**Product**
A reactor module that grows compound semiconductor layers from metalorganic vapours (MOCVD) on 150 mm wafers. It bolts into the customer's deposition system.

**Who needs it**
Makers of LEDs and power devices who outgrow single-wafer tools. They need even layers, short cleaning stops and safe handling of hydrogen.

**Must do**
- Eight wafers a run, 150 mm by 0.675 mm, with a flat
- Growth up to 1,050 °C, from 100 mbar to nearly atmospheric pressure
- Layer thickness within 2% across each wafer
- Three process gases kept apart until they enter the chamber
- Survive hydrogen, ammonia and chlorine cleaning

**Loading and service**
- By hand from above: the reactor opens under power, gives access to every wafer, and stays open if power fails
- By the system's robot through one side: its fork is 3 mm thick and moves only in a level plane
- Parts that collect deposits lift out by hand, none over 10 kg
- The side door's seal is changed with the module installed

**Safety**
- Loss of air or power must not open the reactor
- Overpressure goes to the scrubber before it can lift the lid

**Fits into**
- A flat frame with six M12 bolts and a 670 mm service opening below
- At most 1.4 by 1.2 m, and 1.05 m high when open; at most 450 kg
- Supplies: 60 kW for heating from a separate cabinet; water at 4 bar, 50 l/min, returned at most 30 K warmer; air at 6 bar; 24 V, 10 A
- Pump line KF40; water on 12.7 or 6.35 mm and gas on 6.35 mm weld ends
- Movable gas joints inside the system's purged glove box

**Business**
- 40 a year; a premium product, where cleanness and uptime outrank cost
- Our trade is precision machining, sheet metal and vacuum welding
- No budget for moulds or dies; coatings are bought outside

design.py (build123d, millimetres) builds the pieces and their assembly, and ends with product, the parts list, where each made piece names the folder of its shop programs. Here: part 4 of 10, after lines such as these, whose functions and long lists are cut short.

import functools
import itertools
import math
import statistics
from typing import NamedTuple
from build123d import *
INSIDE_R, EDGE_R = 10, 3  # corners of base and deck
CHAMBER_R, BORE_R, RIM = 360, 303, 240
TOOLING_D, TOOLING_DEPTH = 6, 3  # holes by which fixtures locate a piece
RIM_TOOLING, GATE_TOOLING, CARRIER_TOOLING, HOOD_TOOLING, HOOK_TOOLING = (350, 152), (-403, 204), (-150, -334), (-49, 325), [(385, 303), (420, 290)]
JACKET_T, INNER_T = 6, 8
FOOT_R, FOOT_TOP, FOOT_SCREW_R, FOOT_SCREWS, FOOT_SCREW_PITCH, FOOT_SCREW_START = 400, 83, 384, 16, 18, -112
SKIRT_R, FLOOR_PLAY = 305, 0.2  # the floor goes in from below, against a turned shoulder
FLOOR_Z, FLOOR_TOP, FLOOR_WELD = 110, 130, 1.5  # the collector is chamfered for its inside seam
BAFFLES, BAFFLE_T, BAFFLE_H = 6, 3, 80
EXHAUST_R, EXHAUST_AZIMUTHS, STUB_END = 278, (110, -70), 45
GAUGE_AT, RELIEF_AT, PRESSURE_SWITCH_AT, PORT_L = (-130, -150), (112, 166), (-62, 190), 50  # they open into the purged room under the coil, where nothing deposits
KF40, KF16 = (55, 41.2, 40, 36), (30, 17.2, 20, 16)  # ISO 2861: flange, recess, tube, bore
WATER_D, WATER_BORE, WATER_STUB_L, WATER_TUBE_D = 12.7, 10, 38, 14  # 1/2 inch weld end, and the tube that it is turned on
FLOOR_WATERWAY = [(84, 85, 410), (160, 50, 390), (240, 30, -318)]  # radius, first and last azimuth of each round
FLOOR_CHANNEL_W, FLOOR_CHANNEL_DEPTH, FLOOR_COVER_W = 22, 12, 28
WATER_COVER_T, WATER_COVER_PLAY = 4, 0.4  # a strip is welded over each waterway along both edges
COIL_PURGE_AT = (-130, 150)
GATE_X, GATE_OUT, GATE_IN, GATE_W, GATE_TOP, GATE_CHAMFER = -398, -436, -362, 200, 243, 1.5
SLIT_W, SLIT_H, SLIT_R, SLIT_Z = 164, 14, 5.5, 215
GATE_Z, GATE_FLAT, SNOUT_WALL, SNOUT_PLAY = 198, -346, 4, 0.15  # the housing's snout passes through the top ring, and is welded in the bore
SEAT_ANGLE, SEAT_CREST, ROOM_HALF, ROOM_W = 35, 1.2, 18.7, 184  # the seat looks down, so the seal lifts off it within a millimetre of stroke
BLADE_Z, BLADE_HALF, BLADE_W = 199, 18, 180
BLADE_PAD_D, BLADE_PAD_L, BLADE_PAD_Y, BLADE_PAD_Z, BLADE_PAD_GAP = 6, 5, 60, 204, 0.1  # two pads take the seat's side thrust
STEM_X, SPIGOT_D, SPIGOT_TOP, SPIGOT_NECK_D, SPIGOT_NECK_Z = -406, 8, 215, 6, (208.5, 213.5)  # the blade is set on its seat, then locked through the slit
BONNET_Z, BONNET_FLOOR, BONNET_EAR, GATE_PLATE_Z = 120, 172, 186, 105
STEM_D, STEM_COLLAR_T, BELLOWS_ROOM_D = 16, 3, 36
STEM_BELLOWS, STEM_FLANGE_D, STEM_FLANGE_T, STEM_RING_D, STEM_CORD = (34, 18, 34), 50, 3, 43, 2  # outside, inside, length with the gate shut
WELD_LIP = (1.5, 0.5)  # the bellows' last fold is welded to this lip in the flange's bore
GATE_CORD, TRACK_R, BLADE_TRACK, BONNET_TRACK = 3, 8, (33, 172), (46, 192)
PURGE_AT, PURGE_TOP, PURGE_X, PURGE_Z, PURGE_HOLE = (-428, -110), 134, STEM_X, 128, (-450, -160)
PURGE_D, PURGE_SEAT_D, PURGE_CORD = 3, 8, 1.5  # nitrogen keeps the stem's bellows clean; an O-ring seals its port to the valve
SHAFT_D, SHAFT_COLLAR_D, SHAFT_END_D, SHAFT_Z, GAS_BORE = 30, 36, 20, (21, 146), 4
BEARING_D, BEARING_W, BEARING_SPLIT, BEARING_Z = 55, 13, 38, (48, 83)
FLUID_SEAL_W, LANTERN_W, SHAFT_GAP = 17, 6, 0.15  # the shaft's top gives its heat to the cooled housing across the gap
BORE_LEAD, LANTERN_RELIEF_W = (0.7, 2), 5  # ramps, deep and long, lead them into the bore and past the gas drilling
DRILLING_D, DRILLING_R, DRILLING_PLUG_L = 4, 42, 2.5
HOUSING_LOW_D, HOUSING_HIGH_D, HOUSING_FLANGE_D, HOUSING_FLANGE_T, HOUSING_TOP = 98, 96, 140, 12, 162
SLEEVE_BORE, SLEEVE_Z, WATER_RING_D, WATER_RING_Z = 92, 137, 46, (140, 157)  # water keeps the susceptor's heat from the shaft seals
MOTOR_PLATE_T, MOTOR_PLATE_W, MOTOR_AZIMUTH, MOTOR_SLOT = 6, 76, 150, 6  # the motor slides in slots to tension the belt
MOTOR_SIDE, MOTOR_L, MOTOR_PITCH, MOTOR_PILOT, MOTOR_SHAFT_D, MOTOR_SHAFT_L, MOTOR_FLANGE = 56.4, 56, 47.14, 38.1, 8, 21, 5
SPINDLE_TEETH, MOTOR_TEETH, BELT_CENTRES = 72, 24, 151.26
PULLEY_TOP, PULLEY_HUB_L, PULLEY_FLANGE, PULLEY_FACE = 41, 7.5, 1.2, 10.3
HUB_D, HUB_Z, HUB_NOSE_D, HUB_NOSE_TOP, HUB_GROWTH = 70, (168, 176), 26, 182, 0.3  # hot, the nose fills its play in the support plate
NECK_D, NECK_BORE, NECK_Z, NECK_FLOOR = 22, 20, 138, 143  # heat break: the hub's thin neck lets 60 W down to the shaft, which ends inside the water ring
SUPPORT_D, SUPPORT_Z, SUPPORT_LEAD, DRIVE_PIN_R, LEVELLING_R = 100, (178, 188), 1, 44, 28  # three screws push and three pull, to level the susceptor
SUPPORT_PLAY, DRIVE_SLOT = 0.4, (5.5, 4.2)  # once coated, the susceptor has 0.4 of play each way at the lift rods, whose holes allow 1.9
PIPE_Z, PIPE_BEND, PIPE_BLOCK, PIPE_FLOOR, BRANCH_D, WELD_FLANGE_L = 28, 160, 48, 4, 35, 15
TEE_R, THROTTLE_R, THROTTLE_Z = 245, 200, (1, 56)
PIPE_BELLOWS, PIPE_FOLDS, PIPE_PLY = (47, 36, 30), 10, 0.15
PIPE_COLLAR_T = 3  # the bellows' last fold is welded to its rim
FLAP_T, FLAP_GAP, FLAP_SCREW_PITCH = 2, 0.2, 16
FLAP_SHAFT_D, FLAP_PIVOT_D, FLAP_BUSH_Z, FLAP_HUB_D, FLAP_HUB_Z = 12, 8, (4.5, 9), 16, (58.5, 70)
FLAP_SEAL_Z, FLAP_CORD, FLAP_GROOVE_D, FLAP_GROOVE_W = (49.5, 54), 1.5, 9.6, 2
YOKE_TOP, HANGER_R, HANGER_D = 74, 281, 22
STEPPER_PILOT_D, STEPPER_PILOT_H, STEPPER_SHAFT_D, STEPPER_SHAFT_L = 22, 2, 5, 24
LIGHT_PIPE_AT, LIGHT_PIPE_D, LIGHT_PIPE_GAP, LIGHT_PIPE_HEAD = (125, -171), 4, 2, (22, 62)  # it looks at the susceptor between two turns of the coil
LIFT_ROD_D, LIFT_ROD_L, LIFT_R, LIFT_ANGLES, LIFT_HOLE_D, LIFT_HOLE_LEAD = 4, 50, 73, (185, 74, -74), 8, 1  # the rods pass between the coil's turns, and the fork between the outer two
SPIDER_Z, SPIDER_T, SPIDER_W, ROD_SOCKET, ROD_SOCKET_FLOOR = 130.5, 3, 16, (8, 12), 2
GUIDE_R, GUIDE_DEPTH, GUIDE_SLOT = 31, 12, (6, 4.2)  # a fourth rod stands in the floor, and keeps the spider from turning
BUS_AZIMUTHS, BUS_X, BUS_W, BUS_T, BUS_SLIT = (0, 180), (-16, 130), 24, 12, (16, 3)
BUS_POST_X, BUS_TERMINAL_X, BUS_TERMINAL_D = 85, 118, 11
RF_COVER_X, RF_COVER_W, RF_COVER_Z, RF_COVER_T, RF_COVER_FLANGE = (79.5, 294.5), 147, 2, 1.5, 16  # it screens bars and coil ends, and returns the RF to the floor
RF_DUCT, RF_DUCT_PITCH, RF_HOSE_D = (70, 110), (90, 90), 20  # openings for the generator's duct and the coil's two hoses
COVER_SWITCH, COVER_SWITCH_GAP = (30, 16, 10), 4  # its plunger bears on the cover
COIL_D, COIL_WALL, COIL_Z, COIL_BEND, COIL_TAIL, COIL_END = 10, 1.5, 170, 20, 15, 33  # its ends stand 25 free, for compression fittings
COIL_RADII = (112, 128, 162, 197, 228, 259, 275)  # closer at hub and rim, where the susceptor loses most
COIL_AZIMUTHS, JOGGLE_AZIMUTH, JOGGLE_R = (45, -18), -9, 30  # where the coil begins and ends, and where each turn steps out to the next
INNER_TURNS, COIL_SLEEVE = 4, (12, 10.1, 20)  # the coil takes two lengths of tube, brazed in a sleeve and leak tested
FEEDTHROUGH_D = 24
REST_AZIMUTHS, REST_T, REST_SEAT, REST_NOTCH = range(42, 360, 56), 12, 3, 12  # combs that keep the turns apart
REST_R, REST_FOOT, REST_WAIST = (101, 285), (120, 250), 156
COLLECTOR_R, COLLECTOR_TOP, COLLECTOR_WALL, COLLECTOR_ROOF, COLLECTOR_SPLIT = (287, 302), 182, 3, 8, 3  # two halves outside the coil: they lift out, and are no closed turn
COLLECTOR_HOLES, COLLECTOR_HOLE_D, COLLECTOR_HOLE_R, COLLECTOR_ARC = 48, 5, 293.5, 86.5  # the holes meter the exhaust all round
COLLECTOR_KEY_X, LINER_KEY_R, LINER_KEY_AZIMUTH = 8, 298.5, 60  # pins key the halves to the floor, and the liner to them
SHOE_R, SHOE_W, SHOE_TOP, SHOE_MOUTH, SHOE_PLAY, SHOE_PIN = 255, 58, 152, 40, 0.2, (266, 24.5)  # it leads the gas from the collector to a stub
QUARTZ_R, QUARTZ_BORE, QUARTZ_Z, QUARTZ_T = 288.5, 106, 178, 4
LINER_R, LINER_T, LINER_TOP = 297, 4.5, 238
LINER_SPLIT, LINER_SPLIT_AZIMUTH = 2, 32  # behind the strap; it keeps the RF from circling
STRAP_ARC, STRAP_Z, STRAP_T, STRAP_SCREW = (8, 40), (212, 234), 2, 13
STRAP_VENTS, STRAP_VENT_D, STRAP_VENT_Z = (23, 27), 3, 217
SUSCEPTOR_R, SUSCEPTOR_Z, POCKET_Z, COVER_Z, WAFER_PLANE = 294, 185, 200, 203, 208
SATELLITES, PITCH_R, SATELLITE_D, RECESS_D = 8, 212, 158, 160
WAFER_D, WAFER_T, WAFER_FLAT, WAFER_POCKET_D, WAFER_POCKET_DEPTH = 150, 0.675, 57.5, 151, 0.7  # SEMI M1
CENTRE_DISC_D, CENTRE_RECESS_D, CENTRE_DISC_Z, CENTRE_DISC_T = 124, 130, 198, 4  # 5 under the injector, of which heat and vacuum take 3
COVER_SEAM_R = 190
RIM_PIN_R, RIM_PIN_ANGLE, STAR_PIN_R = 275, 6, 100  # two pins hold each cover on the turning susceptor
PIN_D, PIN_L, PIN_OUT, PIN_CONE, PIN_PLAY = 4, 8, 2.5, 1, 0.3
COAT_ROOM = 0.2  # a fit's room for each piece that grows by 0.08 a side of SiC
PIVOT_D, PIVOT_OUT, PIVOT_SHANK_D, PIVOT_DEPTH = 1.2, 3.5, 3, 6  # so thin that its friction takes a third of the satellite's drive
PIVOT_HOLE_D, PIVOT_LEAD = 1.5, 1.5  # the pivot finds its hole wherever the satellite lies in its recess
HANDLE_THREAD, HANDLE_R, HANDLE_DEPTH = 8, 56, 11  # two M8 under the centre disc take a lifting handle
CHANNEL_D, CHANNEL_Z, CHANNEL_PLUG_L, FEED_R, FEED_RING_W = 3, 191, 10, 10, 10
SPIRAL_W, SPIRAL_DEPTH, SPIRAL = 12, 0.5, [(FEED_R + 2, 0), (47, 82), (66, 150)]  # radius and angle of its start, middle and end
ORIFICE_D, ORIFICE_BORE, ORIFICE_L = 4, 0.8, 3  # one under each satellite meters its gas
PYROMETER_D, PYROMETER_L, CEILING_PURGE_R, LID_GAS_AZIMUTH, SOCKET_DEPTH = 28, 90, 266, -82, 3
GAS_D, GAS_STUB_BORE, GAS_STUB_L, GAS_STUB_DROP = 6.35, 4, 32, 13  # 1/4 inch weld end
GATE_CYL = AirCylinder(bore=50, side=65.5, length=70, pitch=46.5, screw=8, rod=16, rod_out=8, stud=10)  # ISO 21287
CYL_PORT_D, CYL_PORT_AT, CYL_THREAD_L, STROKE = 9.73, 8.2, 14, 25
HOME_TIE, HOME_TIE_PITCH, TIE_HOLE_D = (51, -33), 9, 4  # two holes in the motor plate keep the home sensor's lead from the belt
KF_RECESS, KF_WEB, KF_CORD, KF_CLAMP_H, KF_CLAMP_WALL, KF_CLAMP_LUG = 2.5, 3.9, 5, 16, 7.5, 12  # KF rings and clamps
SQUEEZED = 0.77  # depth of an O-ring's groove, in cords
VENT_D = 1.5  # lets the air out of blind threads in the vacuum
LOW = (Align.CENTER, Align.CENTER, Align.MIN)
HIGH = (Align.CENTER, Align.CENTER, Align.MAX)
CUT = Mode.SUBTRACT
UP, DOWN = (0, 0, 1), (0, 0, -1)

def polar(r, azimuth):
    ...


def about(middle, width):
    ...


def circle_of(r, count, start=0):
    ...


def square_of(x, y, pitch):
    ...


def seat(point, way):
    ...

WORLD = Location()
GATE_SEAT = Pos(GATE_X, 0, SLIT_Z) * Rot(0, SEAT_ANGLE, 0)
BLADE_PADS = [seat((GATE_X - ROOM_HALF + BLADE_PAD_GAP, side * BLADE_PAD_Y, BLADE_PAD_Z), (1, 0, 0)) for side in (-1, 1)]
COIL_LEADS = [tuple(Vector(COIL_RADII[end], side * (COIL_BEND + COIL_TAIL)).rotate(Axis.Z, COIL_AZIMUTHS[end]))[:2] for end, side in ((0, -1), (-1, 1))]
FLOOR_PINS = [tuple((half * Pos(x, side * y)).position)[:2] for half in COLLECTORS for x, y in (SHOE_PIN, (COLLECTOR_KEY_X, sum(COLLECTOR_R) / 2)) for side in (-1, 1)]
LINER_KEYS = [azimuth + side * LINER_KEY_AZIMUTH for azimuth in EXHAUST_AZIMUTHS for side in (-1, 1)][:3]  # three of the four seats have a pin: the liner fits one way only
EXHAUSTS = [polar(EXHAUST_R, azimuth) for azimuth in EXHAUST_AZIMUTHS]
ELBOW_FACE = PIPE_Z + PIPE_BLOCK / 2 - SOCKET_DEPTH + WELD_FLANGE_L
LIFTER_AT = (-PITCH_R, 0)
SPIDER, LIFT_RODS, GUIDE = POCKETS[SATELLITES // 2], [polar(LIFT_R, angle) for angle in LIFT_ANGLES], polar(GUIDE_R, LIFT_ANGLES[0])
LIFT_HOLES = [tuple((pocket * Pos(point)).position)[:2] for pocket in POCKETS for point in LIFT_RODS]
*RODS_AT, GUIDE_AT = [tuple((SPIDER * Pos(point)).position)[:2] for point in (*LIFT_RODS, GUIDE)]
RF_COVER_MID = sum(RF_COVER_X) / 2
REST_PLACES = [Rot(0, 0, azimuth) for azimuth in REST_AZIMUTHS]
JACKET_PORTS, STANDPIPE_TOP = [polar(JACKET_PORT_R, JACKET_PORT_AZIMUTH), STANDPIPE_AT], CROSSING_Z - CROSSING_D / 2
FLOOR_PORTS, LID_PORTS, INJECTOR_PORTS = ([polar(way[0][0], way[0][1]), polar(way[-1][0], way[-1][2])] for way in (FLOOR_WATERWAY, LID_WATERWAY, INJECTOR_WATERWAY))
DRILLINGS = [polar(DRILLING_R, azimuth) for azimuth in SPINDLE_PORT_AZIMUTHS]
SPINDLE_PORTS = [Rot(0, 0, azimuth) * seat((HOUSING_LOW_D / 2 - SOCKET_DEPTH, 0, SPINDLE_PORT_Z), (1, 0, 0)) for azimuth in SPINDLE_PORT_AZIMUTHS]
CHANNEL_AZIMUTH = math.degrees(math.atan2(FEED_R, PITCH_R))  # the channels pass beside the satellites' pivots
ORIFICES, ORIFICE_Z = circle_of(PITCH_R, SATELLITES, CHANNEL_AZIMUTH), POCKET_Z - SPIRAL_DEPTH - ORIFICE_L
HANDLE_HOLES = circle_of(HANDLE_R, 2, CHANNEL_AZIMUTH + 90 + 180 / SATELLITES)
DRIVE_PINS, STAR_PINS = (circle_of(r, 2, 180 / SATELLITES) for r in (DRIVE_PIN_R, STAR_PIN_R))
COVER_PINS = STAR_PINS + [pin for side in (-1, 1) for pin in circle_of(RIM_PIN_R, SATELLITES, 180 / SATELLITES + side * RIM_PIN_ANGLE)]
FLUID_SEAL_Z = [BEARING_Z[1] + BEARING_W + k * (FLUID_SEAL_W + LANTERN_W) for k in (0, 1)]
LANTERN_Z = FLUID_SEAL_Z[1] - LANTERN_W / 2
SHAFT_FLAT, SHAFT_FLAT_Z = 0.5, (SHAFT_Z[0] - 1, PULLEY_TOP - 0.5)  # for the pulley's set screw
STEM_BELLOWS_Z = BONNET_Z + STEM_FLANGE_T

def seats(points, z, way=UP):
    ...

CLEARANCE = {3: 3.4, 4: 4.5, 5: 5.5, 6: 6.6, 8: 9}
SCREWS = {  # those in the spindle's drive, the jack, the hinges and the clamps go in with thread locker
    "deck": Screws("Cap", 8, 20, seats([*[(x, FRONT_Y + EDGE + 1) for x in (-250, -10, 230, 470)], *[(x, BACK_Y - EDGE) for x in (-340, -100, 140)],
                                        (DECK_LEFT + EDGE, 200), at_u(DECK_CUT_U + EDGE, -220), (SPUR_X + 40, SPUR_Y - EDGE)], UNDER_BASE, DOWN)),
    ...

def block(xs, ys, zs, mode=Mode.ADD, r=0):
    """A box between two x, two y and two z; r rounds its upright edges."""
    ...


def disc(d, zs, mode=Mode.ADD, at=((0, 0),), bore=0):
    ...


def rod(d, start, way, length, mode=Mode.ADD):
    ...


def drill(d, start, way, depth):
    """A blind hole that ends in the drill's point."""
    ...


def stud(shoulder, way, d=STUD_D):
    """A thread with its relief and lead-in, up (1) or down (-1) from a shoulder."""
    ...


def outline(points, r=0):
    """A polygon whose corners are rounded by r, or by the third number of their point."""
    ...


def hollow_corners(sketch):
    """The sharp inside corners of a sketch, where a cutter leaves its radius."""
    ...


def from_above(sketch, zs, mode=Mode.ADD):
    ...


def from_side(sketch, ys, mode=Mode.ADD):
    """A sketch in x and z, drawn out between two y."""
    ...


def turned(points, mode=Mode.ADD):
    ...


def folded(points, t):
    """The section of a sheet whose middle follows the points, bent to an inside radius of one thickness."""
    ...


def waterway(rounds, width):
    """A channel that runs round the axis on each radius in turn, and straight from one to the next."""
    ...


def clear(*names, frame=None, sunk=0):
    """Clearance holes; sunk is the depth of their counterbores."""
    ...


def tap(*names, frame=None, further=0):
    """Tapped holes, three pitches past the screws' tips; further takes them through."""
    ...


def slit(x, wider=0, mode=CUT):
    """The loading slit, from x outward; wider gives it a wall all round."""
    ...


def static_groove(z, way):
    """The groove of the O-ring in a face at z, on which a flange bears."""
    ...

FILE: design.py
def make_floor():
    zs = (FLOOR_Z, FLOOR_TOP)
    with BuildPart() as floor:
        disc(2 * (SKIRT_R - FLOOR_PLAY), zs, bore=HOUSING_HIGH_D)
        chamfer(floor.edges().group_by(Axis.Z)[-1].sort_by(SortBy.RADIUS)[-1], 0.5)
        static_groove(FLOOR_Z, 1)
        disc(KF40[2], zs, CUT, [*EXHAUSTS, RELIEF_AT])
        disc(KF16[2], zs, CUT, [GAUGE_AT, LIGHT_PIPE_AT, LIFTER_AT, PRESSURE_SWITCH_AT])
        disc(LIFT_ROD_D, (FLOOR_TOP - GUIDE_DEPTH, FLOOR_TOP), CUT, [GUIDE_AT])
        disc(FEEDTHROUGH_D, zs, CUT, COIL_LEADS)
        disc(GAS_D, zs, CUT, [COIL_PURGE_AT])
        disc(PIN_D + 0.1, (FLOOR_TOP + PIN_OUT - PIN_L, FLOOR_TOP), CUT, FLOOR_PINS)
        from_above(waterway(FLOOR_WATERWAY, FLOOR_COVER_W), (FLOOR_Z, FLOOR_Z + WATER_COVER_T), CUT)
        from_above(waterway(FLOOR_WATERWAY, FLOOR_CHANNEL_W), (FLOOR_Z, FLOOR_Z + FLOOR_CHANNEL_DEPTH), CUT)
        with BuildSketch(Plane.XY.offset(FLOOR_TOP)):  # seats of the coil's rests
            with Locations(*[place * Pos(sum(REST_FOOT) / 2, 0) for place in REST_PLACES]):
                RectangleRounded(REST_FOOT[1] - REST_FOOT[0] + 4.4, REST_T + 0.4, 3)
        extrude(amount=-REST_SEAT, mode=CUT)
        tap("spindle", "hanger", "insulators", "RF cover", "cover switch", "floor clips", "floor bond", frame=WORLD)
    return floor.part


def make_floor_cover():
    zs = (FLOOR_Z, FLOOR_Z + WATER_COVER_T)
    with BuildPart() as cover:
        from_above(waterway(FLOOR_WATERWAY, FLOOR_COVER_W - WATER_COVER_PLAY), zs)
        disc(WATER_D, zs, CUT, FLOOR_PORTS)
    return cover.part


def make_baffle():
    with BuildPart() as baffle:
        block((BORE_R + INNER_T, CHAMBER_R - JACKET_T - 0.5), about(0, BAFFLE_T), (0, BAFFLE_H))
    return baffle.part


def kf_stub(size, length):
    """A tube with an ISO-KF flange, whose face lies on z = 0."""
    flange, recess, tube, bore = (d / 2 for d in size)
    with BuildPart() as stub:
        turned([(recess, 0), (flange, 0), (flange, 3), (tube, 3 + (flange - tube) * math.tan(math.radians(15))), (tube, length), (bore, length), (bore, KF_RECESS), (recess, KF_RECESS)])
    return stub.part


def make_exhaust_stub():
    return kf_stub(KF40, FLOOR_TOP - ELBOW_FACE - KF_WEB)


def make_port_stub():
    return kf_stub(KF16, PORT_L)


def tube_end(d, bore, length):
    with BuildPart() as tube:
        disc(d, (0, length), bore=bore)
    return tube.part


def make_water_stub():
    return tube_end(WATER_D, WATER_BORE, WATER_STUB_L)


def make_standpipe():
    with BuildPart() as pipe:
        disc(WATER_D, (0, FOOT_TOP - STUB_END), bore=WATER_BORE)
        disc(WATER_TUBE_D, (FOOT_TOP - STUB_END, STANDPIPE_TOP - STUB_END), bore=WATER_BORE)
        chamfer(pipe.edges().group_by(Axis.Z)[-1].sort_by(SortBy.RADIUS)[-1], 1.5)
    return pipe.part


def make_gas_stub():
    return tube_end(GAS_D, GAS_STUB_BORE, GAS_STUB_L)


# ---- Exhaust line and throttle
def make_weld_flange():
    return kf_stub(KF40, WELD_FLANGE_L)


def pipe_port(mouth, way, d, depth):
    """A passage that begins with the socket in which a pipe or flange is welded."""
    rod(KF40[2], mouth, way, SOCKET_DEPTH, CUT)
    rod(d, mouth, way, depth, CUT)


def make_exhaust_elbow():
    half = PIPE_BLOCK / 2
    with BuildPart() as elbow:
        block(about(0, PIPE_BLOCK), about(0, PIPE_BLOCK), about(PIPE_Z, PIPE_BLOCK), r=EDGE_R)
        pipe_port((0, 0, PIPE_Z + half), DOWN, KF40[3], PIPE_BLOCK - PIPE_FLOOR)
        rod(BRANCH_D, (half, 0, PIPE_Z), (-1, 0, 0), half, CUT)
    return elbow.part


def make_pipe_bellows():
    return tube_end(*PIPE_BELLOWS)


def make_pipe_collar():
    return tube_end(PIPE_BELLOWS[0], KF40[2], PIPE_COLLAR_T)


def exhaust_pipe_way():
    return [(PIPE_BLOCK / 2 + PIPE_BELLOWS[2], EXHAUST_R, 0), (TEE_R, EXHAUST_R, 0), (TEE_R, PIPE_BLOCK / 2 - SOCKET_DEPTH, 0)]


def bent_tube(corners, d, bore, radius):
    with BuildPart() as tube:
        with BuildLine() as path:
            if len(corners) > 2:
                FilletPolyline(*corners, radius=radius)
            else:
                Line(*corners)
        with BuildSketch(Plane(corners[0], z_dir=Vector(corners[1]) - Vector(corners[0]))):
            Circle(d / 2)
            Circle(bore / 2, mode=CUT)
        sweep(path=path.wire())
    return tube.part


def make_exhaust_pipe():
    """The two are equally long, so that both halves of the collector draw alike."""
    return bent_tube(exhaust_pipe_way(), *KF40[2:], PIPE_BEND)


def make_throttle_body():
    half, tee, top = PIPE_BLOCK / 2, TEE_R - THROTTLE_R, THROTTLE_Z[1] + STEPPER_PILOT_H
    with BuildPart() as body:
        block((-half, tee + half), about(0, PIPE_BLOCK), THROTTLE_Z, r=EDGE_R)
        disc(STEPPER_PILOT_D - 0.05, (THROTTLE_Z[1], top))  # it centres the yoke
        for side in (-1, 1):
            pipe_port((tee, side * half, PIPE_Z), (0, -side, 0), KF40[3], half)
        pipe_port((-half, 0, PIPE_Z), (1, 0, 0), BRANCH_D, half + tee)
        disc(FLAP_SHAFT_D, (FLAP_BUSH_Z[0], top), CUT)
        chamfer(body.edges().group_by(Axis.Z)[-1], 0.3)
        tap("yoke")
    return body.part


def make_throttle_shaft():
    with BuildPart() as shaft:
        disc(FLAP_PIVOT_D - 0.1, (FLAP_BUSH_Z[0] + 0.5, FLAP_BUSH_Z[1]))
        disc(FLAP_SHAFT_D - 0.2, (FLAP_BUSH_Z[1], FLAP_HUB_Z[0]))
        disc(FLAP_HUB_D, FLAP_HUB_Z)
        chamfer([shaft.edges().sort_by(Axis.Z)[end] for end in (0, -1)], 0.5)
        for z in FLAP_SEAL_Z:
            disc(FLAP_SHAFT_D, about(z, FLAP_GROOVE_W), CUT, bore=FLAP_GROOVE_D)
        block((-FLAP_SHAFT_D, FLAP_T / 2), about(0, FLAP_SHAFT_D), about(PIPE_Z, BRANCH_D), CUT)
        drill(STEPPER_SHAFT_D, (0, 0, YOKE_TOP), DOWN, STEPPER_SHAFT_L + 2)
        rod(SCREWS["flap shaft"].d, (0, 0, SCREWS["flap shaft"].seats[0].position.Z), (-1, 0, 0), FLAP_HUB_D, CUT)
        tap("flap")
    return shaft.part


def make_throttle_flap():
    """Drawn flat, about its own middle."""
    with BuildPart() as flap:
        disc(BRANCH_D - 2 * FLAP_GAP, about(0, FLAP_T))
        disc(CLEARANCE[3], about(0, FLAP_T), CUT, circle_of(FLAP_SCREW_PITCH / 2, 2))
    return flap.part


def make_throttle_bush():
    return tube_end(FLAP_SHAFT_D + 0.06, FLAP_PIVOT_D, FLAP_BUSH_Z[1] - FLAP_BUSH_Z[0])


def make_throttle_yoke():
    zs = (THROTTLE_Z[1], YOKE_TOP)
    with BuildPart() as yoke:
        block((-PIPE_BLOCK / 2, HANGER_R - THROTTLE_R + 11), about(0, PIPE_BLOCK), zs, r=EDGE_R)
        disc(STEPPER_PILOT_D + 0.05, zs, CUT)
        rod(CLEARANCE[5], (0, 0, SCREWS["flap shaft"].seats[0].position.Z), (-1, 0, 0), PIPE_BLOCK, CUT)  # the key's way to the set screw
        clear("throttle motor", sunk=zs[1] - zs[0])
        clear("yoke", sunk=6)
        clear("hanger")
    return yoke.part


def make_throttle_hanger():
    return tube_end(HANGER_D, CLEARANCE[8], FLOOR_Z - YOKE_TOP)


# ---- Gate
def under_seat(half, low):
    """The section of the blade, or of its room."""
    foot, crest = (SLIT_Z + x * math.tan(math.radians(SEAT_ANGLE)) for x in (-half, half - SEAT_CREST))
    return outline([(GATE_X - half, low), (GATE_X + half, low), (GATE_X + half, foot), (GATE_X - half + SEAT_CREST, crest), (GATE_X - half, crest)])


def track_groove(place, size):
    """The groove of an O-ring that is laid as a rounded rectangle, below the face at place."""
    width = 1.3 * GATE_CORD
    with BuildSketch(Plane(place)) as groove:
        RectangleRounded(size[0] + width, size[1] + width, TRACK_R + width / 2)
        RectangleRounded(size[0] - width, size[1] - width, TRACK_R - width / 2, mode=CUT)
    extrude(groove.sketch, amount=-SQUEEZED * GATE_CORD, mode=CUT)


def make_track_ring(size):
    with BuildPart() as ring:
        with BuildSketch(Plane.XY.offset((0.5 - SQUEEZED) * GATE_CORD), mode=Mode.PRIVATE) as track:
            RectangleRounded(*size, TRACK_R)
        path = track.sketch.wire()
        with BuildSketch(Plane(origin=path @ 0, z_dir=path % 0)):
            Circle(GATE_CORD / 2)
        sweep(path=path)
    return ring.part


def make_gate_housing():
    with BuildPart() as housing:
        block((GATE_OUT, GATE_FLAT), about(0, GATE_W), (GATE_Z, GATE_TOP))
        chamfer(housing.faces().sort_by(Axis.X)[0].edges().sort_by(Axis.Z)[1:], GATE_CHAMFER)
        block((GATE_IN, 0), about(0, GATE_W), (RIM, GATE_TOP), CUT)
        slit(-PITCH_R, SNOUT_WALL, Mode.ADD)
        disc(2 * BORE_R, (GATE_Z, RIM), CUT)
        from_side(under_seat(ROOM_HALF, GATE_Z), about(0, ROOM_W), CUT)
        slit(-PITCH_R)
        drill(TOOLING_D, (GATE_TOOLING[0], -GATE_W / 2, GATE_TOOLING[1]), (0, 1, 0), TOOLING_DEPTH)
        tap("bonnet", "gate earth")
    return housing.part


def make_gate_bonnet():
    stem, port = [(STEM_X, 0)], (PURGE_X, -GATE_W / 2, PURGE_Z)
    with BuildPart() as bonnet:
        block((GATE_OUT + 2, GATE_IN), about(0, GATE_W), (BONNET_Z, GATE_Z))
        for place in SCREWS["bonnet"].seats:  # the corners are cut back under the screws
            x, y, _ = place.position
            block(about(x + math.copysign(13, x - GATE_X), 40), about(y + math.copysign(13, y), 40), (BONNET_Z, BONNET_EAR), CUT, r=11)
        block(about(GATE_X, 2 * ROOM_HALF + 0.4), about(0, ROOM_W + 2), (BONNET_FLOOR, GATE_Z), CUT, r=5.5)
        disc(STEM_D + 2, (BONNET_Z, BONNET_FLOOR), CUT, stem)
        disc(BELLOWS_ROOM_D, (BONNET_Z, BONNET_FLOOR - 10), CUT, stem)
        disc(STEM_FLANGE_D + 0.2, (BONNET_Z, STEM_BELLOWS_Z), CUT, stem)
        disc(STEM_RING_D + 1.3 * STEM_CORD, (BONNET_Z, STEM_BELLOWS_Z + SQUEEZED * STEM_CORD), CUT, stem, bore=STEM_RING_D - 1.3 * STEM_CORD)
        rod(PURGE_D, port, (0, 1, 0), GATE_W / 2, CUT)
        rod(PURGE_SEAT_D, port, (0, 1, 0), SQUEEZED * PURGE_CORD, CUT)
        track_groove(Pos(GATE_X, 0, GATE_Z), BONNET_TRACK)
        clear("bonnet")
        tap("gate plate", "purge valve", "gate earth")
    return bonnet.part


def make_gate_blade():
    back = (-1, 0, 0)
    with BuildPart() as blade:
        from_side(under_seat(BLADE_HALF, BLADE_Z), about(0, BLADE_W))
        track_groove(GATE_SEAT, BLADE_TRACK)
        disc(SPIGOT_D, (BLADE_Z, SPIGOT_TOP + 1.5), CUT, [(STEM_X, 0)])
        rod(VENT_D, (STEM_X, 0, SPIGOT_TOP + 0.5), back, BLADE_HALF, CUT)
        rod(SCREWS["gate blade"].d, (STEM_X, 0, sum(SPIGOT_NECK_Z) / 2), back, BLADE_HALF, CUT)
        with Locations(*BLADE_PADS):
            Cylinder(BLADE_PAD_D / 2, BLADE_PAD_L, align=LOW, mode=CUT)
    return blade.part


def make_blade_pad():
    with BuildPart() as pad:
        disc(BLADE_PAD_D + 0.05, (0, BLADE_PAD_L))
        chamfer(pad.edges().sort_by(Axis.Z)[0], 0.4)
        disc(VENT_D, (0, BLADE_PAD_L), CUT)
    return pad.part


def make_gate_stem():
    low, collar = GATE_PLATE_Z + GATE_CYL.rod_out + STROKE, STEM_BELLOWS_Z + STEM_BELLOWS[2]
    with BuildPart() as stem:
        disc(STEM_D, (low, BLADE_Z))
        disc(SPIGOT_D - 0.05, (BLADE_Z, SPIGOT_TOP))
        chamfer(stem.edges().sort_by(Axis.Z)[-1], 0.3)
        disc(SPIGOT_D, SPIGOT_NECK_Z, CUT, bore=SPIGOT_NECK_D)
        stud(low, -1, GATE_CYL.stud)
        disc(STEM_BELLOWS[0], (collar, collar + STEM_COLLAR_T))
    return stem.part


def make_stem_bellows():
    return tube_end(*STEM_BELLOWS)


def make_stem_flange():
    wide, thick = WELD_LIP
    with BuildPart() as flange:
        disc(STEM_FLANGE_D, (0, STEM_FLANGE_T), bore=STEM_BELLOWS[1])
        disc(STEM_BELLOWS[1] + 2 * wide, (0, STEM_FLANGE_T - thick), CUT)
    return flange.part


def make_gate_plate():
    zs = (GATE_PLATE_Z, BONNET_Z)
    with BuildPart() as plate:
        block(about(STEM_X, GATE_CYL.side), about(0, 96), zs, r=4)
        disc(GATE_CYL.rod + 4, zs, CUT, [(STEM_X, 0)])
        clear("gate cylinder", sunk=9)
        clear("gate plate")
    return plate.part

# ---- Spindle
def make_spindle_housing():
    under, r, (deep, ramp), (low, high) = FLOOR_Z - HOUSING_FLANGE_T, BEARING_D / 2, BORE_LEAD, about(LANTERN_Z, LANTERN_RELIEF_W)
    with BuildPart() as housing:
        disc(HOUSING_LOW_D, (BEARING_Z[0], FLOOR_Z))
        disc(HOUSING_FLANGE_D, (under, FLOOR_Z))
        disc(HOUSING_HIGH_D - 0.1, (FLOOR_Z, SLEEVE_Z))
        disc(SLEEVE_BORE - 0.1, (SLEEVE_Z, HOUSING_TOP))
        chamfer(housing.edges().sort_by(Axis.Z)[-1], 0.5)
        disc(SLEEVE_BORE, WATER_RING_Z, CUT, bore=WATER_RING_D)
        disc(BEARING_D, (BEARING_Z[0], FLUID_SEAL_Z[1] + FLUID_SEAL_W), CUT)
        turned([(0, BEARING_Z[0]), (r + deep, BEARING_Z[0]), (r, BEARING_Z[0] + ramp), (0, BEARING_Z[0] + ramp)], CUT)
        turned([(0, low - ramp), (r, low - ramp), (r + deep, low), (r + deep, high), (r, high + ramp), (0, high + ramp)], CUT)
        disc(SHAFT_D + 2 * SHAFT_GAP, (BEARING_Z[0], HOUSING_TOP), CUT)
        drill(DRILLING_D, (*DRILLINGS[0], BEARING_Z[0]), UP, LANTERN_Z + 3 - BEARING_Z[0])  # the satellites' gas
        rod(DRILLING_D, (0, 0, LANTERN_Z), (*DRILLINGS[0], 0), HOUSING_HIGH_D, CUT)
        disc(DRILLING_D, (BEARING_Z[0], WATER_RING_Z[0]), CUT, DRILLINGS[1:])
        with Locations(*SPINDLE_PORTS):
            Cylinder(GAS_D / 2, SOCKET_DEPTH, align=LOW, mode=CUT)
            Cylinder(CHANNEL_D / 2, HOUSING_LOW_D / 2 - SOCKET_DEPTH - DRILLING_R, align=HIGH, mode=CUT)
        clear("spindle")
        tap("motor plate", frame=WORLD)
    return housing.part


def make_water_sleeve():
    with BuildPart() as sleeve:
        disc(HOUSING_HIGH_D - 0.4, (SLEEVE_Z, HOUSING_TOP), bore=SLEEVE_BORE)
    return sleeve.part


def make_drilling_plug():
    return tube_end(DRILLING_D, 0, DRILLING_PLUG_L)


def make_spindle_shaft():
    with BuildPart() as shaft:
        disc(SHAFT_END_D, (SHAFT_Z[0], PULLEY_TOP))
        disc(SHAFT_D, (PULLEY_TOP, SHAFT_Z[1]))
        chamfer([shaft.edges().sort_by(Axis.Z)[end] for end in (0, -1)], 1)
        disc(SHAFT_COLLAR_D, (BEARING_Z[0] + BEARING_W, BEARING_Z[1]))
        disc(NECK_D, (NECK_Z, SHAFT_Z[1]), CUT)
        drill(GAS_BORE, (0, 0, SHAFT_Z[1]), DOWN, SHAFT_Z[1] - LANTERN_Z + 4)
        rod(CHANNEL_D, (0, -SHAFT_D / 2, LANTERN_Z), (0, 1, 0), SHAFT_D, CUT)
        block((SHAFT_END_D / 2 - SHAFT_FLAT, SHAFT_D), about(0, SHAFT_D), SHAFT_FLAT_Z, CUT)
        tap("hub")
    return shaft.part


def make_bearing_spacer():
    with BuildPart() as spacer:
        disc(BEARING_D - 0.1, (BEARING_Z[0] + BEARING_W, BEARING_Z[1]), bore=BEARING_D - 7)
    return spacer.part


def make_lantern_ring():
    low, high = FLUID_SEAL_Z[1] - LANTERN_W, FLUID_SEAL_Z[1]
    with BuildPart() as ring:
        disc(BEARING_D - 0.1, (low, high), bore=BEARING_D - 13)
        disc(BEARING_D, (low + 1.5, high - 1.5), CUT, bore=BEARING_D - 4)
        for way in ((1, 0, 0), (0, 1, 0)):
            rod(2.5, Vector(0, 0, (low + high) / 2) - Vector(way) * BEARING_D, way, 2 * BEARING_D, CUT)
    return ring.part


def make_motor_plate():
    zs = (BEARING_Z[0] - MOTOR_PLATE_T, BEARING_Z[0])
    with BuildPart() as plate:
        block((-MOTOR_PLATE_W / 2, BELT_CENTRES + MOTOR_PLATE_W / 2), about(0, MOTOR_PLATE_W), zs, r=12)
        disc(BEARING_D - 7, zs, CUT)
        with BuildSketch(Plane.XY.offset(zs[0])):
            with Locations((BELT_CENTRES, 0)):
                SlotCenterToCenter(MOTOR_SLOT, MOTOR_PILOT + 0.9)
            with Locations(*square_of(BELT_CENTRES, 0, MOTOR_PITCH)):
                SlotCenterToCenter(MOTOR_SLOT, MOTOR_PLATE_T)
        extrude(amount=MOTOR_PLATE_T, mode=CUT)
        clear("motor plate")
        tap("home sensor")
        disc(TIE_HOLE_D, zs, CUT, [(r, HOME_TIE[1]) for r in about(HOME_TIE[0], HOME_TIE_PITCH)])
    return plate.part


def make_spindle_hub():
    with BuildPart() as hub:
        disc(NECK_D - 0.03, (NECK_Z, HUB_Z[0]))
        disc(HUB_D, HUB_Z)
        disc(HUB_NOSE_D - HUB_GROWTH, (HUB_Z[1], HUB_NOSE_TOP))
        chamfer([hub.edges().sort_by(Axis.Z)[end] for end in (0, -1)], 0.5)
        disc(NECK_BORE, (NECK_FLOOR, HUB_NOSE_TOP), CUT)
        disc(GAS_BORE, (NECK_Z, NECK_FLOOR), CUT)
        clear("hub")
        tap("support", further=2)
    return hub.part


def make_support_plate():
    with BuildPart() as plate:
        disc(SUPPORT_D - SUPPORT_PLAY, SUPPORT_Z)
        chamfer(plate.edges().sort_by(Axis.Z)[-1], SUPPORT_LEAD)
        disc(GAS_BORE, SUPPORT_Z, CUT)
        disc(HUB_NOSE_D, (SUPPORT_Z[0], HUB_NOSE_TOP + 1), CUT)
        disc(PIN_D, (SUPPORT_Z[1] + PIN_OUT - PIN_L, SUPPORT_Z[1]), CUT, DRIVE_PINS)
        disc(SCREWS["levelling"].d, SUPPORT_Z, CUT, [tuple(place.position)[:2] for place in SCREWS["levelling"].seats])
        clear("support", sunk=5)
    return plate.part


# ---- Heater and process kit
def joggles():
    """From each turn to the next: the length of the straight, and the angle of the bend that follows it."""
    return [(math.sqrt((outer - JOGGLE_R) ** 2 - (inner - JOGGLE_R) ** 2), math.degrees(math.acos((inner - JOGGLE_R) / (outer - JOGGLE_R))))
            for inner, outer in zip(COIL_RADII, COIL_RADII[1:])]


def coil_turns():
    """The radius, and the first and last azimuth of each."""
    firsts = [COIL_AZIMUTHS[0], *[JOGGLE_AZIMUTH + angle for _, angle in joggles()]]
    lasts = [JOGGLE_AZIMUTH + 360] * len(joggles()) + [COIL_AZIMUTHS[1] + 360]
    return list(zip(COIL_RADII, firsts, lasts))


def on_coil(r, azimuth, ahead=0, z=COIL_Z):
    return Vector(r, ahead, z).rotate(Axis.Z, azimuth)


def coil_joint():
    """Where the two lengths meet, on a straight; z points along the tube."""
    return seat(on_coil(COIL_RADII[INNER_TURNS - 1], JOGGLE_AZIMUTH, joggles()[INNER_TURNS - 1][0] / 2), on_coil(0, JOGGLE_AZIMUTH, 1, 0))


def coil_length(end):
    """The tube from the joint to the inner (0) or the outer (-1) end."""
    turns, side = (range(INNER_TURNS, len(COIL_RADII)), 1) if end else (range(INNER_TURNS), -1)
    with BuildPart() as coil:
        with BuildLine() as path:
            for k in turns:
                r, first, last = coil_turns()[k]
                for start, stop in ((first, 180), (180, last)):
                    ThreePointArc(on_coil(r, start), on_coil(r, (start + stop) / 2), on_coil(r, stop))
                if k:
                    before = COIL_RADII[k - 1], JOGGLE_AZIMUTH
                    step = Line(coil_joint().position if k == INNER_TURNS else on_coil(*before), on_coil(*before, joggles()[k - 1][0]))
                    TangentArc(step @ 1, on_coil(r, first), tangent=step % 1)
            if not end:
                Line(on_coil(r, last), coil_joint().position)
            on, reach = (COIL_RADII[end], COIL_AZIMUTHS[end]), side * (COIL_TAIL + COIL_BEND)  # the lead
            tail = Line(on_coil(*on), on_coil(*on, side * COIL_TAIL))
            knee = TangentArc(tail @ 1, on_coil(*on, reach, COIL_Z - COIL_BEND), tangent=tail % 1)
            Line(knee @ 1, on_coil(*on, reach, COIL_END))
        with BuildSketch(Plane(path.wire() @ 0, z_dir=path.wire() % 0)):
            Circle(COIL_D / 2)
            Circle(COIL_D / 2 - COIL_WALL, mode=CUT)
        sweep(path=path.wire())
    return coil.part


def make_coil():
    return coil_length(0)


def make_outer_coil():
    return coil_length(-1)


def make_coil_sleeve():
    return tube_end(*COIL_SLEEVE)


def make_coil_rest():
    inner, outer = ([(foot, FLOOR_TOP - REST_SEAT), (foot, REST_WAIST, 3), (end, REST_WAIST, 1), (end, COIL_Z, 1)] for foot, end in zip(REST_FOOT, REST_R))
    with BuildPart() as rest:
        with BuildSketch(Plane.XZ):
            add(outline(inner[::-1] + outer))
            with Locations(*[(r, COIL_Z - COIL_D / 2) for r in COIL_RADII]):
                RectangleRounded(REST_NOTCH, 2 * COIL_D, 3, align=(Align.CENTER, Align.MIN), mode=CUT)
        extrude(amount=REST_T / 2, both=True)
    return rest.part


def make_bus_bar():
    """Its slit end is clamped on the coil's tube; the generator's strap is bolted to the other."""
    zs = (-BUS_T, 0)
    with BuildPart() as bar:
        block(BUS_X, about(0, BUS_W), zs, r=4)
        disc(COIL_D, zs, CUT)
        with BuildSketch():
            SlotCenterPoint((BUS_X[0], 0), (BUS_SLIT[0], 0), BUS_SLIT[1])
        extrude(amount=-BUS_T, mode=CUT)
        disc(BUS_TERMINAL_D, zs, CUT, [(BUS_TERMINAL_X, 0)])
        rod(CLEARANCE[5], SCREWS["bus clamps"].seats[0].position, (0, 1, 0), BUS_W / 2, CUT)
        tap("bus clamps")
        clear("bus bars")
    return bar.part


def make_rf_cover():
    half, low, top = (RF_COVER_W - RF_COVER_T) / 2, RF_COVER_Z + RF_COVER_T / 2, FLOOR_Z - RF_COVER_T / 2
    edge, bottom, flanges = RF_COVER_W / 2 + RF_COVER_FLANGE, about(low, RF_COVER_T), (FLOOR_Z - 3 * RF_COVER_T, FLOOR_Z)
    with BuildPart() as cover:
        section = folded([(-edge, top), (-half, top), (-half, low), (half, low), (half, top), (edge, top)], RF_COVER_T)
        extrude(Plane.YZ.offset(RF_COVER_X[0]) * section, amount=RF_COVER_X[1] - RF_COVER_X[0], dir=(1, 0, 0))
        block((RF_COVER_X[1] - 8, RF_COVER_X[1]), (-edge, edge), flanges, CUT)  # room for the chamber's skirt
        block(about(RF_COVER_MID, COVER_SWITCH[0] + 4), (-edge, 0), flanges, CUT)
        block(about(RF_COVER_MID, RF_DUCT[0]), about(0, RF_DUCT[1]), bottom, CUT, r=5)
        disc(CLEARANCE[5], bottom, CUT, [(x, y) for x in about(RF_COVER_MID, RF_DUCT_PITCH[0]) for y in about(0, RF_DUCT_PITCH[1])])
        disc(RF_HOSE_D, bottom, CUT, COIL_LEADS)
        clear("RF cover")
    return cover.part


def make_rf_cover_end():
    half, low = RF_COVER_W / 2 - RF_COVER_T, RF_COVER_Z + RF_COVER_T
    with BuildPart() as end:
        extrude(Plane.YZ * outline([(-half, low), (half, low), (half, FLOOR_Z - 0.5), (-half, FLOOR_Z - 0.5)], 2), amount=RF_COVER_T, dir=(1, 0, 0))
    return end.part


def make_coil_cover():
    with BuildPart() as cover:
        disc(2 * QUARTZ_R, (QUARTZ_Z, QUARTZ_Z + QUARTZ_T), bore=QUARTZ_BORE)
        disc(2 * LIGHT_PIPE_D, (QUARTZ_Z, QUARTZ_Z + QUARTZ_T), CUT, [LIGHT_PIPE_AT, *RODS_AT])
    return cover.part


def collector_channel():
    with BuildSketch() as channel:
        SlotArc(Edge.make_three_point_arc(*[polar(sum(COLLECTOR_R) / 2, side * COLLECTOR_ARC) for side in (-1, 0, 1)]), COLLECTOR_R[1] - COLLECTOR_R[0] - 2 * COLLECTOR_WALL)
    return channel.sketch


def make_collector():
    """One half, with its exhaust toward +x."""
    (inner, outer), rebate, pitch = COLLECTOR_R, QUARTZ_R + 1, 360 / COLLECTOR_HOLES
    with BuildPart() as collector:
        turned([(inner, FLOOR_TOP), (outer - FLOOR_WELD, FLOOR_TOP), (outer, FLOOR_TOP + FLOOR_WELD), (outer, COLLECTOR_TOP), (rebate, COLLECTOR_TOP), (rebate, QUARTZ_Z), (inner, QUARTZ_Z)])
        block((-BORE_R, COLLECTOR_SPLIT / 2), about(0, 2 * BORE_R), (FLOOR_TOP, COLLECTOR_TOP), CUT)
        from_above(collector_channel(), (FLOOR_TOP, COLLECTOR_TOP - COLLECTOR_ROOF), CUT)
        block((SHOE_R, sum(COLLECTOR_R) / 2), about(0, SHOE_W + 2 * SHOE_PLAY), (FLOOR_TOP, SHOE_TOP + SHOE_PLAY), CUT)
        block(about(COLLECTOR_KEY_X, PIN_D + PIN_PLAY), about(0, 2 * BORE_R), (FLOOR_TOP, FLOOR_TOP + PIN_OUT + 0.5), CUT)
        disc(COLLECTOR_HOLE_D, (QUARTZ_Z - COLLECTOR_ROOF, COLLECTOR_TOP), CUT, circle_of(COLLECTOR_HOLE_R, COLLECTOR_HOLES, pitch / 2 - 90)[:COLLECTOR_HOLES // 2])
        disc(PIN_D + PIN_PLAY, (COLLECTOR_TOP + PIN_OUT - PIN_L, COLLECTOR_TOP), CUT, [polar(LINER_KEY_R, side * LINER_KEY_AZIMUTH) for side in (-1, 1)])
    return collector.part


def make_exhaust_shoe():
    zs = (FLOOR_TOP, SHOE_TOP)
    with BuildPart() as shoe:
        block((SHOE_R, BORE_R), about(0, SHOE_W), zs, r=EDGE_R)
        disc(2 * (COLLECTOR_R[0] + COLLECTOR_WALL), zs, Mode.INTERSECT)
        block((SHOE_R + COLLECTOR_WALL, BORE_R), about(0, SHOE_MOUTH), (FLOOR_TOP, SHOE_TOP - COLLECTOR_WALL), CUT, r=8.5)
        disc(PIN_D + PIN_PLAY, (FLOOR_TOP, FLOOR_TOP + PIN_OUT + 0.5), CUT, [(SHOE_PIN[0], side * SHOE_PIN[1]) for side in (-1, 1)])
    return shoe.part


def make_wall_liner():
    with BuildPart() as liner:
        disc(2 * (LINER_R + LINER_T), (COLLECTOR_TOP, LINER_TOP), bore=2 * LINER_R)
        slit(-PITCH_R)
        with Locations(*[Rot(0, 0, azimuth) * Pos(LINER_KEY_R, 0, COLLECTOR_TOP) for azimuth in LINER_KEYS]):  # it grows along these notches, and stays centred
            Box(4 * LINER_T, PIN_D + PIN_PLAY, PIN_OUT + 0.5, align=LOW, mode=CUT)
        with Locations(Rot(0, 0, LINER_SPLIT_AZIMUTH) * Pos(LINER_KEY_R, 0, COLLECTOR_TOP)):
            Box(4 * LINER_T, LINER_SPLIT, LINER_TOP - COLLECTOR_TOP, align=LOW, mode=CUT)
        tap("liner strap")
    return liner.part


def make_liner_strap():
    with BuildPart() as strap:
        disc(2 * LINER_R, STRAP_Z, bore=2 * (LINER_R - STRAP_T))
        from_above(outline([(0, 0), *[polar(2 * LINER_R, azimuth) for azimuth in STRAP_ARC]]), STRAP_Z, Mode.INTERSECT)
        for azimuth in STRAP_VENTS:
            rod(STRAP_VENT_D, (0, 0, STRAP_VENT_Z), (*polar(1, azimuth), 0), BORE_R, CUT)
        clear("liner strap")
    return strap.part


def drive_slots():
    with BuildSketch() as slots:
        with PolarLocations(DRIVE_PIN_R, len(DRIVE_PINS), 180 / SATELLITES):
            SlotOverall(*DRIVE_SLOT)
    return slots.sketch


def make_susceptor():
    centres = circle_of(PITCH_R, SATELLITES)
    with BuildSketch() as grooves:  # the gas that leaves along these turns the satellite
        for turn in (0, 120, 240):
            SlotArc(Edge.make_three_point_arc(*[polar(r, turn + angle) for r, angle in SPIRAL]), SPIRAL_W)
        Circle(FEED_R + FEED_RING_W / 2)
        Circle(FEED_R - FEED_RING_W / 2, mode=CUT)
    with BuildPart() as susceptor:
        disc(2 * SUSCEPTOR_R, (SUSCEPTOR_Z, COVER_Z))
        disc(SUPPORT_D, (SUSCEPTOR_Z, SUPPORT_Z[1]), CUT)
        chamfer(susceptor.edges().group_by(Axis.Z)[0].sort_by(SortBy.RADIUS)[0], SUPPORT_LEAD)
        disc(CENTRE_DISC_D + 1, (CENTRE_DISC_Z, COVER_Z), CUT)
        disc(RECESS_D, (POCKET_Z, COVER_Z), CUT, centres)
        disc(PIVOT_SHANK_D + COAT_ROOM, (POCKET_Z - PIVOT_DEPTH, POCKET_Z), CUT, centres)
        with Locations(*seats(LIFT_HOLES, SUSCEPTOR_Z, DOWN)):
            CounterSinkHole(LIFT_HOLE_D / 2, LIFT_HOLE_D / 2 + LIFT_HOLE_LEAD, POCKET_Z - SUSCEPTOR_Z, 90)
        disc(HANDLE_THREAD, (CENTRE_DISC_Z - HANDLE_DEPTH, CENTRE_DISC_Z), CUT, HANDLE_HOLES)
        disc(PIN_D + PIN_PLAY, (COVER_Z + PIN_OUT - PIN_L, COVER_Z), CUT, COVER_PINS)
        from_above(drive_slots(), (SUPPORT_Z[1], SUPPORT_Z[1] + PIN_OUT + 0.5), CUT)
        with BuildSketch(Plane.XY.offset(POCKET_Z)):
            with PolarLocations(PITCH_R, SATELLITES):
                add(grooves.sketch)
        extrude(amount=-SPIRAL_DEPTH, mode=CUT)
        disc(16, (SUPPORT_Z[1], CHANNEL_Z + 3), CUT)  # a star of channels feeds the pockets
        with Locations(*[seat((0, 0, CHANNEL_Z), (*way, 0)) for way in circle_of(1, SATELLITES, CHANNEL_AZIMUTH)]):
            Cylinder(CHANNEL_D / 2, SUSCEPTOR_R + 1, align=LOW, mode=CUT)
        disc(2, (CHANNEL_Z, POCKET_Z), CUT, ORIFICES)
        disc(ORIFICE_D, (ORIFICE_Z, POCKET_Z), CUT, ORIFICES)
    return susceptor.part


def make_channel_plug():
    return tube_end(CHANNEL_D - 2 * COAT_ROOM, 0, CHANNEL_PLUG_L)


def make_feed_orifice():
    return tube_end(ORIFICE_D - COAT_ROOM, ORIFICE_BORE, ORIFICE_L)


def make_centre_pin():
    with BuildPart() as pin:
        disc(PIN_D - 0.05, (PIN_OUT - PIN_L, PIN_OUT))
        chamfer(pin.edges().filter_by(GeomType.CIRCLE), PIN_CONE)
    return pin.part


def make_satellite_pivot():
    shoulder = POCKET_Z - SPIRAL_DEPTH
    with BuildPart() as pivot:
        disc(PIVOT_SHANK_D, (POCKET_Z - PIVOT_DEPTH, shoulder))
        disc(PIVOT_D, (shoulder, POCKET_Z + PIVOT_OUT))
        chamfer(pivot.edges().sort_by(Axis.Z)[-1], 0.2)
    return pivot.part


def make_lift_spider():
    with BuildPart() as spider:
        with BuildSketch(Plane.XY.offset(SPIDER_Z)) as plan:
            for angle in LIFT_ANGLES:
                with Locations(polar(LIFT_R / 2, angle)):
                    SlotCenterToCenter(LIFT_R, SPIDER_W, rotation=angle)
            fillet(hollow_corners(plan.sketch_local), INSIDE_R)
            with Locations(*LIFT_RODS):
                Circle(ROD_SOCKET[0] / 2, mode=CUT)
            with Locations(GUIDE):
                SlotOverall(*GUIDE_SLOT, rotation=LIFT_ANGLES[0], mode=CUT)
        extrude(amount=SPIDER_T)
        clear("spider")
    return spider.part


def make_rod_socket():
    d, high = ROD_SOCKET
    with BuildPart() as socket:
        disc(d, (0, high), bore=VENT_D)
        disc(LIFT_ROD_D, (ROD_SOCKET_FLOOR, high), CUT)
    return socket.part


def make_lift_rod():
    with BuildPart() as lift_rod:
        disc(LIFT_ROD_D - 0.05, (0, LIFT_ROD_L))
        chamfer(lift_rod.edges().filter_by(GeomType.CIRCLE), 0.3)
    return lift_rod.part


def make_satellite():
    mouth = PIVOT_HOLE_D / 2 + PIVOT_LEAD
    with BuildPart() as satellite:
        disc(SATELLITE_D, (POCKET_Z, WAFER_PLANE))
        chamfer(satellite.edges().filter_by(GeomType.CIRCLE), 0.8)
        disc(WAFER_POCKET_D, (WAFER_PLANE - WAFER_POCKET_DEPTH, WAFER_PLANE), CUT)  # wafer pocket 151
        drill(PIVOT_HOLE_D, (0, 0, POCKET_Z), UP, PIVOT_OUT + 0.5)
        turned([(0, POCKET_Z), (mouth, POCKET_Z), (0, POCKET_Z + mouth)], CUT)
    return satellite.part


def make_wafer():
    with BuildPart() as wafer:
        disc(WAFER_D, (0, WAFER_T))
        block((math.sqrt(WAFER_D ** 2 - WAFER_FLAT ** 2) / 2, WAFER_D), about(0, WAFER_D), (0, WAFER_T), CUT)
    return wafer.part


def make_star_cover():
    with BuildPart() as cover:
        disc(2 * COVER_SEAM_R, (COVER_Z, WAFER_PLANE), bore=CENTRE_RECESS_D)
        disc(RECESS_D, (COVER_Z, WAFER_PLANE), CUT, circle_of(PITCH_R, SATELLITES))
        disc(PIN_D + PIN_PLAY, (COVER_Z, COVER_Z + PIN_OUT + 0.5), CUT, STAR_PINS)
    return cover.part


def make_rim_cover():
    half, zs = 180 / SATELLITES, (COVER_Z, WAFER_PLANE)
    with BuildPart() as cover:
        disc(2 * SUSCEPTOR_R, zs, bore=2 * COVER_SEAM_R + 1)
        from_above(outline([(0, 0), polar(2 * SUSCEPTOR_R, 2 - half), polar(2 * SUSCEPTOR_R, half - 2)]), zs, Mode.INTERSECT)
        disc(RECESS_D, zs, CUT, [polar(PITCH_R, -half), polar(PITCH_R, half)])
        disc(PIN_D + PIN_PLAY, (COVER_Z, COVER_Z + PIN_OUT + 0.5), CUT, [polar(RIM_PIN_R, side * RIM_PIN_ANGLE) for side in (-1, 1)])
    return cover.part


def make_centre_disc():
    with BuildPart() as centre:
        disc(CENTRE_DISC_D, (CENTRE_DISC_Z, CENTRE_DISC_Z + CENTRE_DISC_T))
    return centre.part
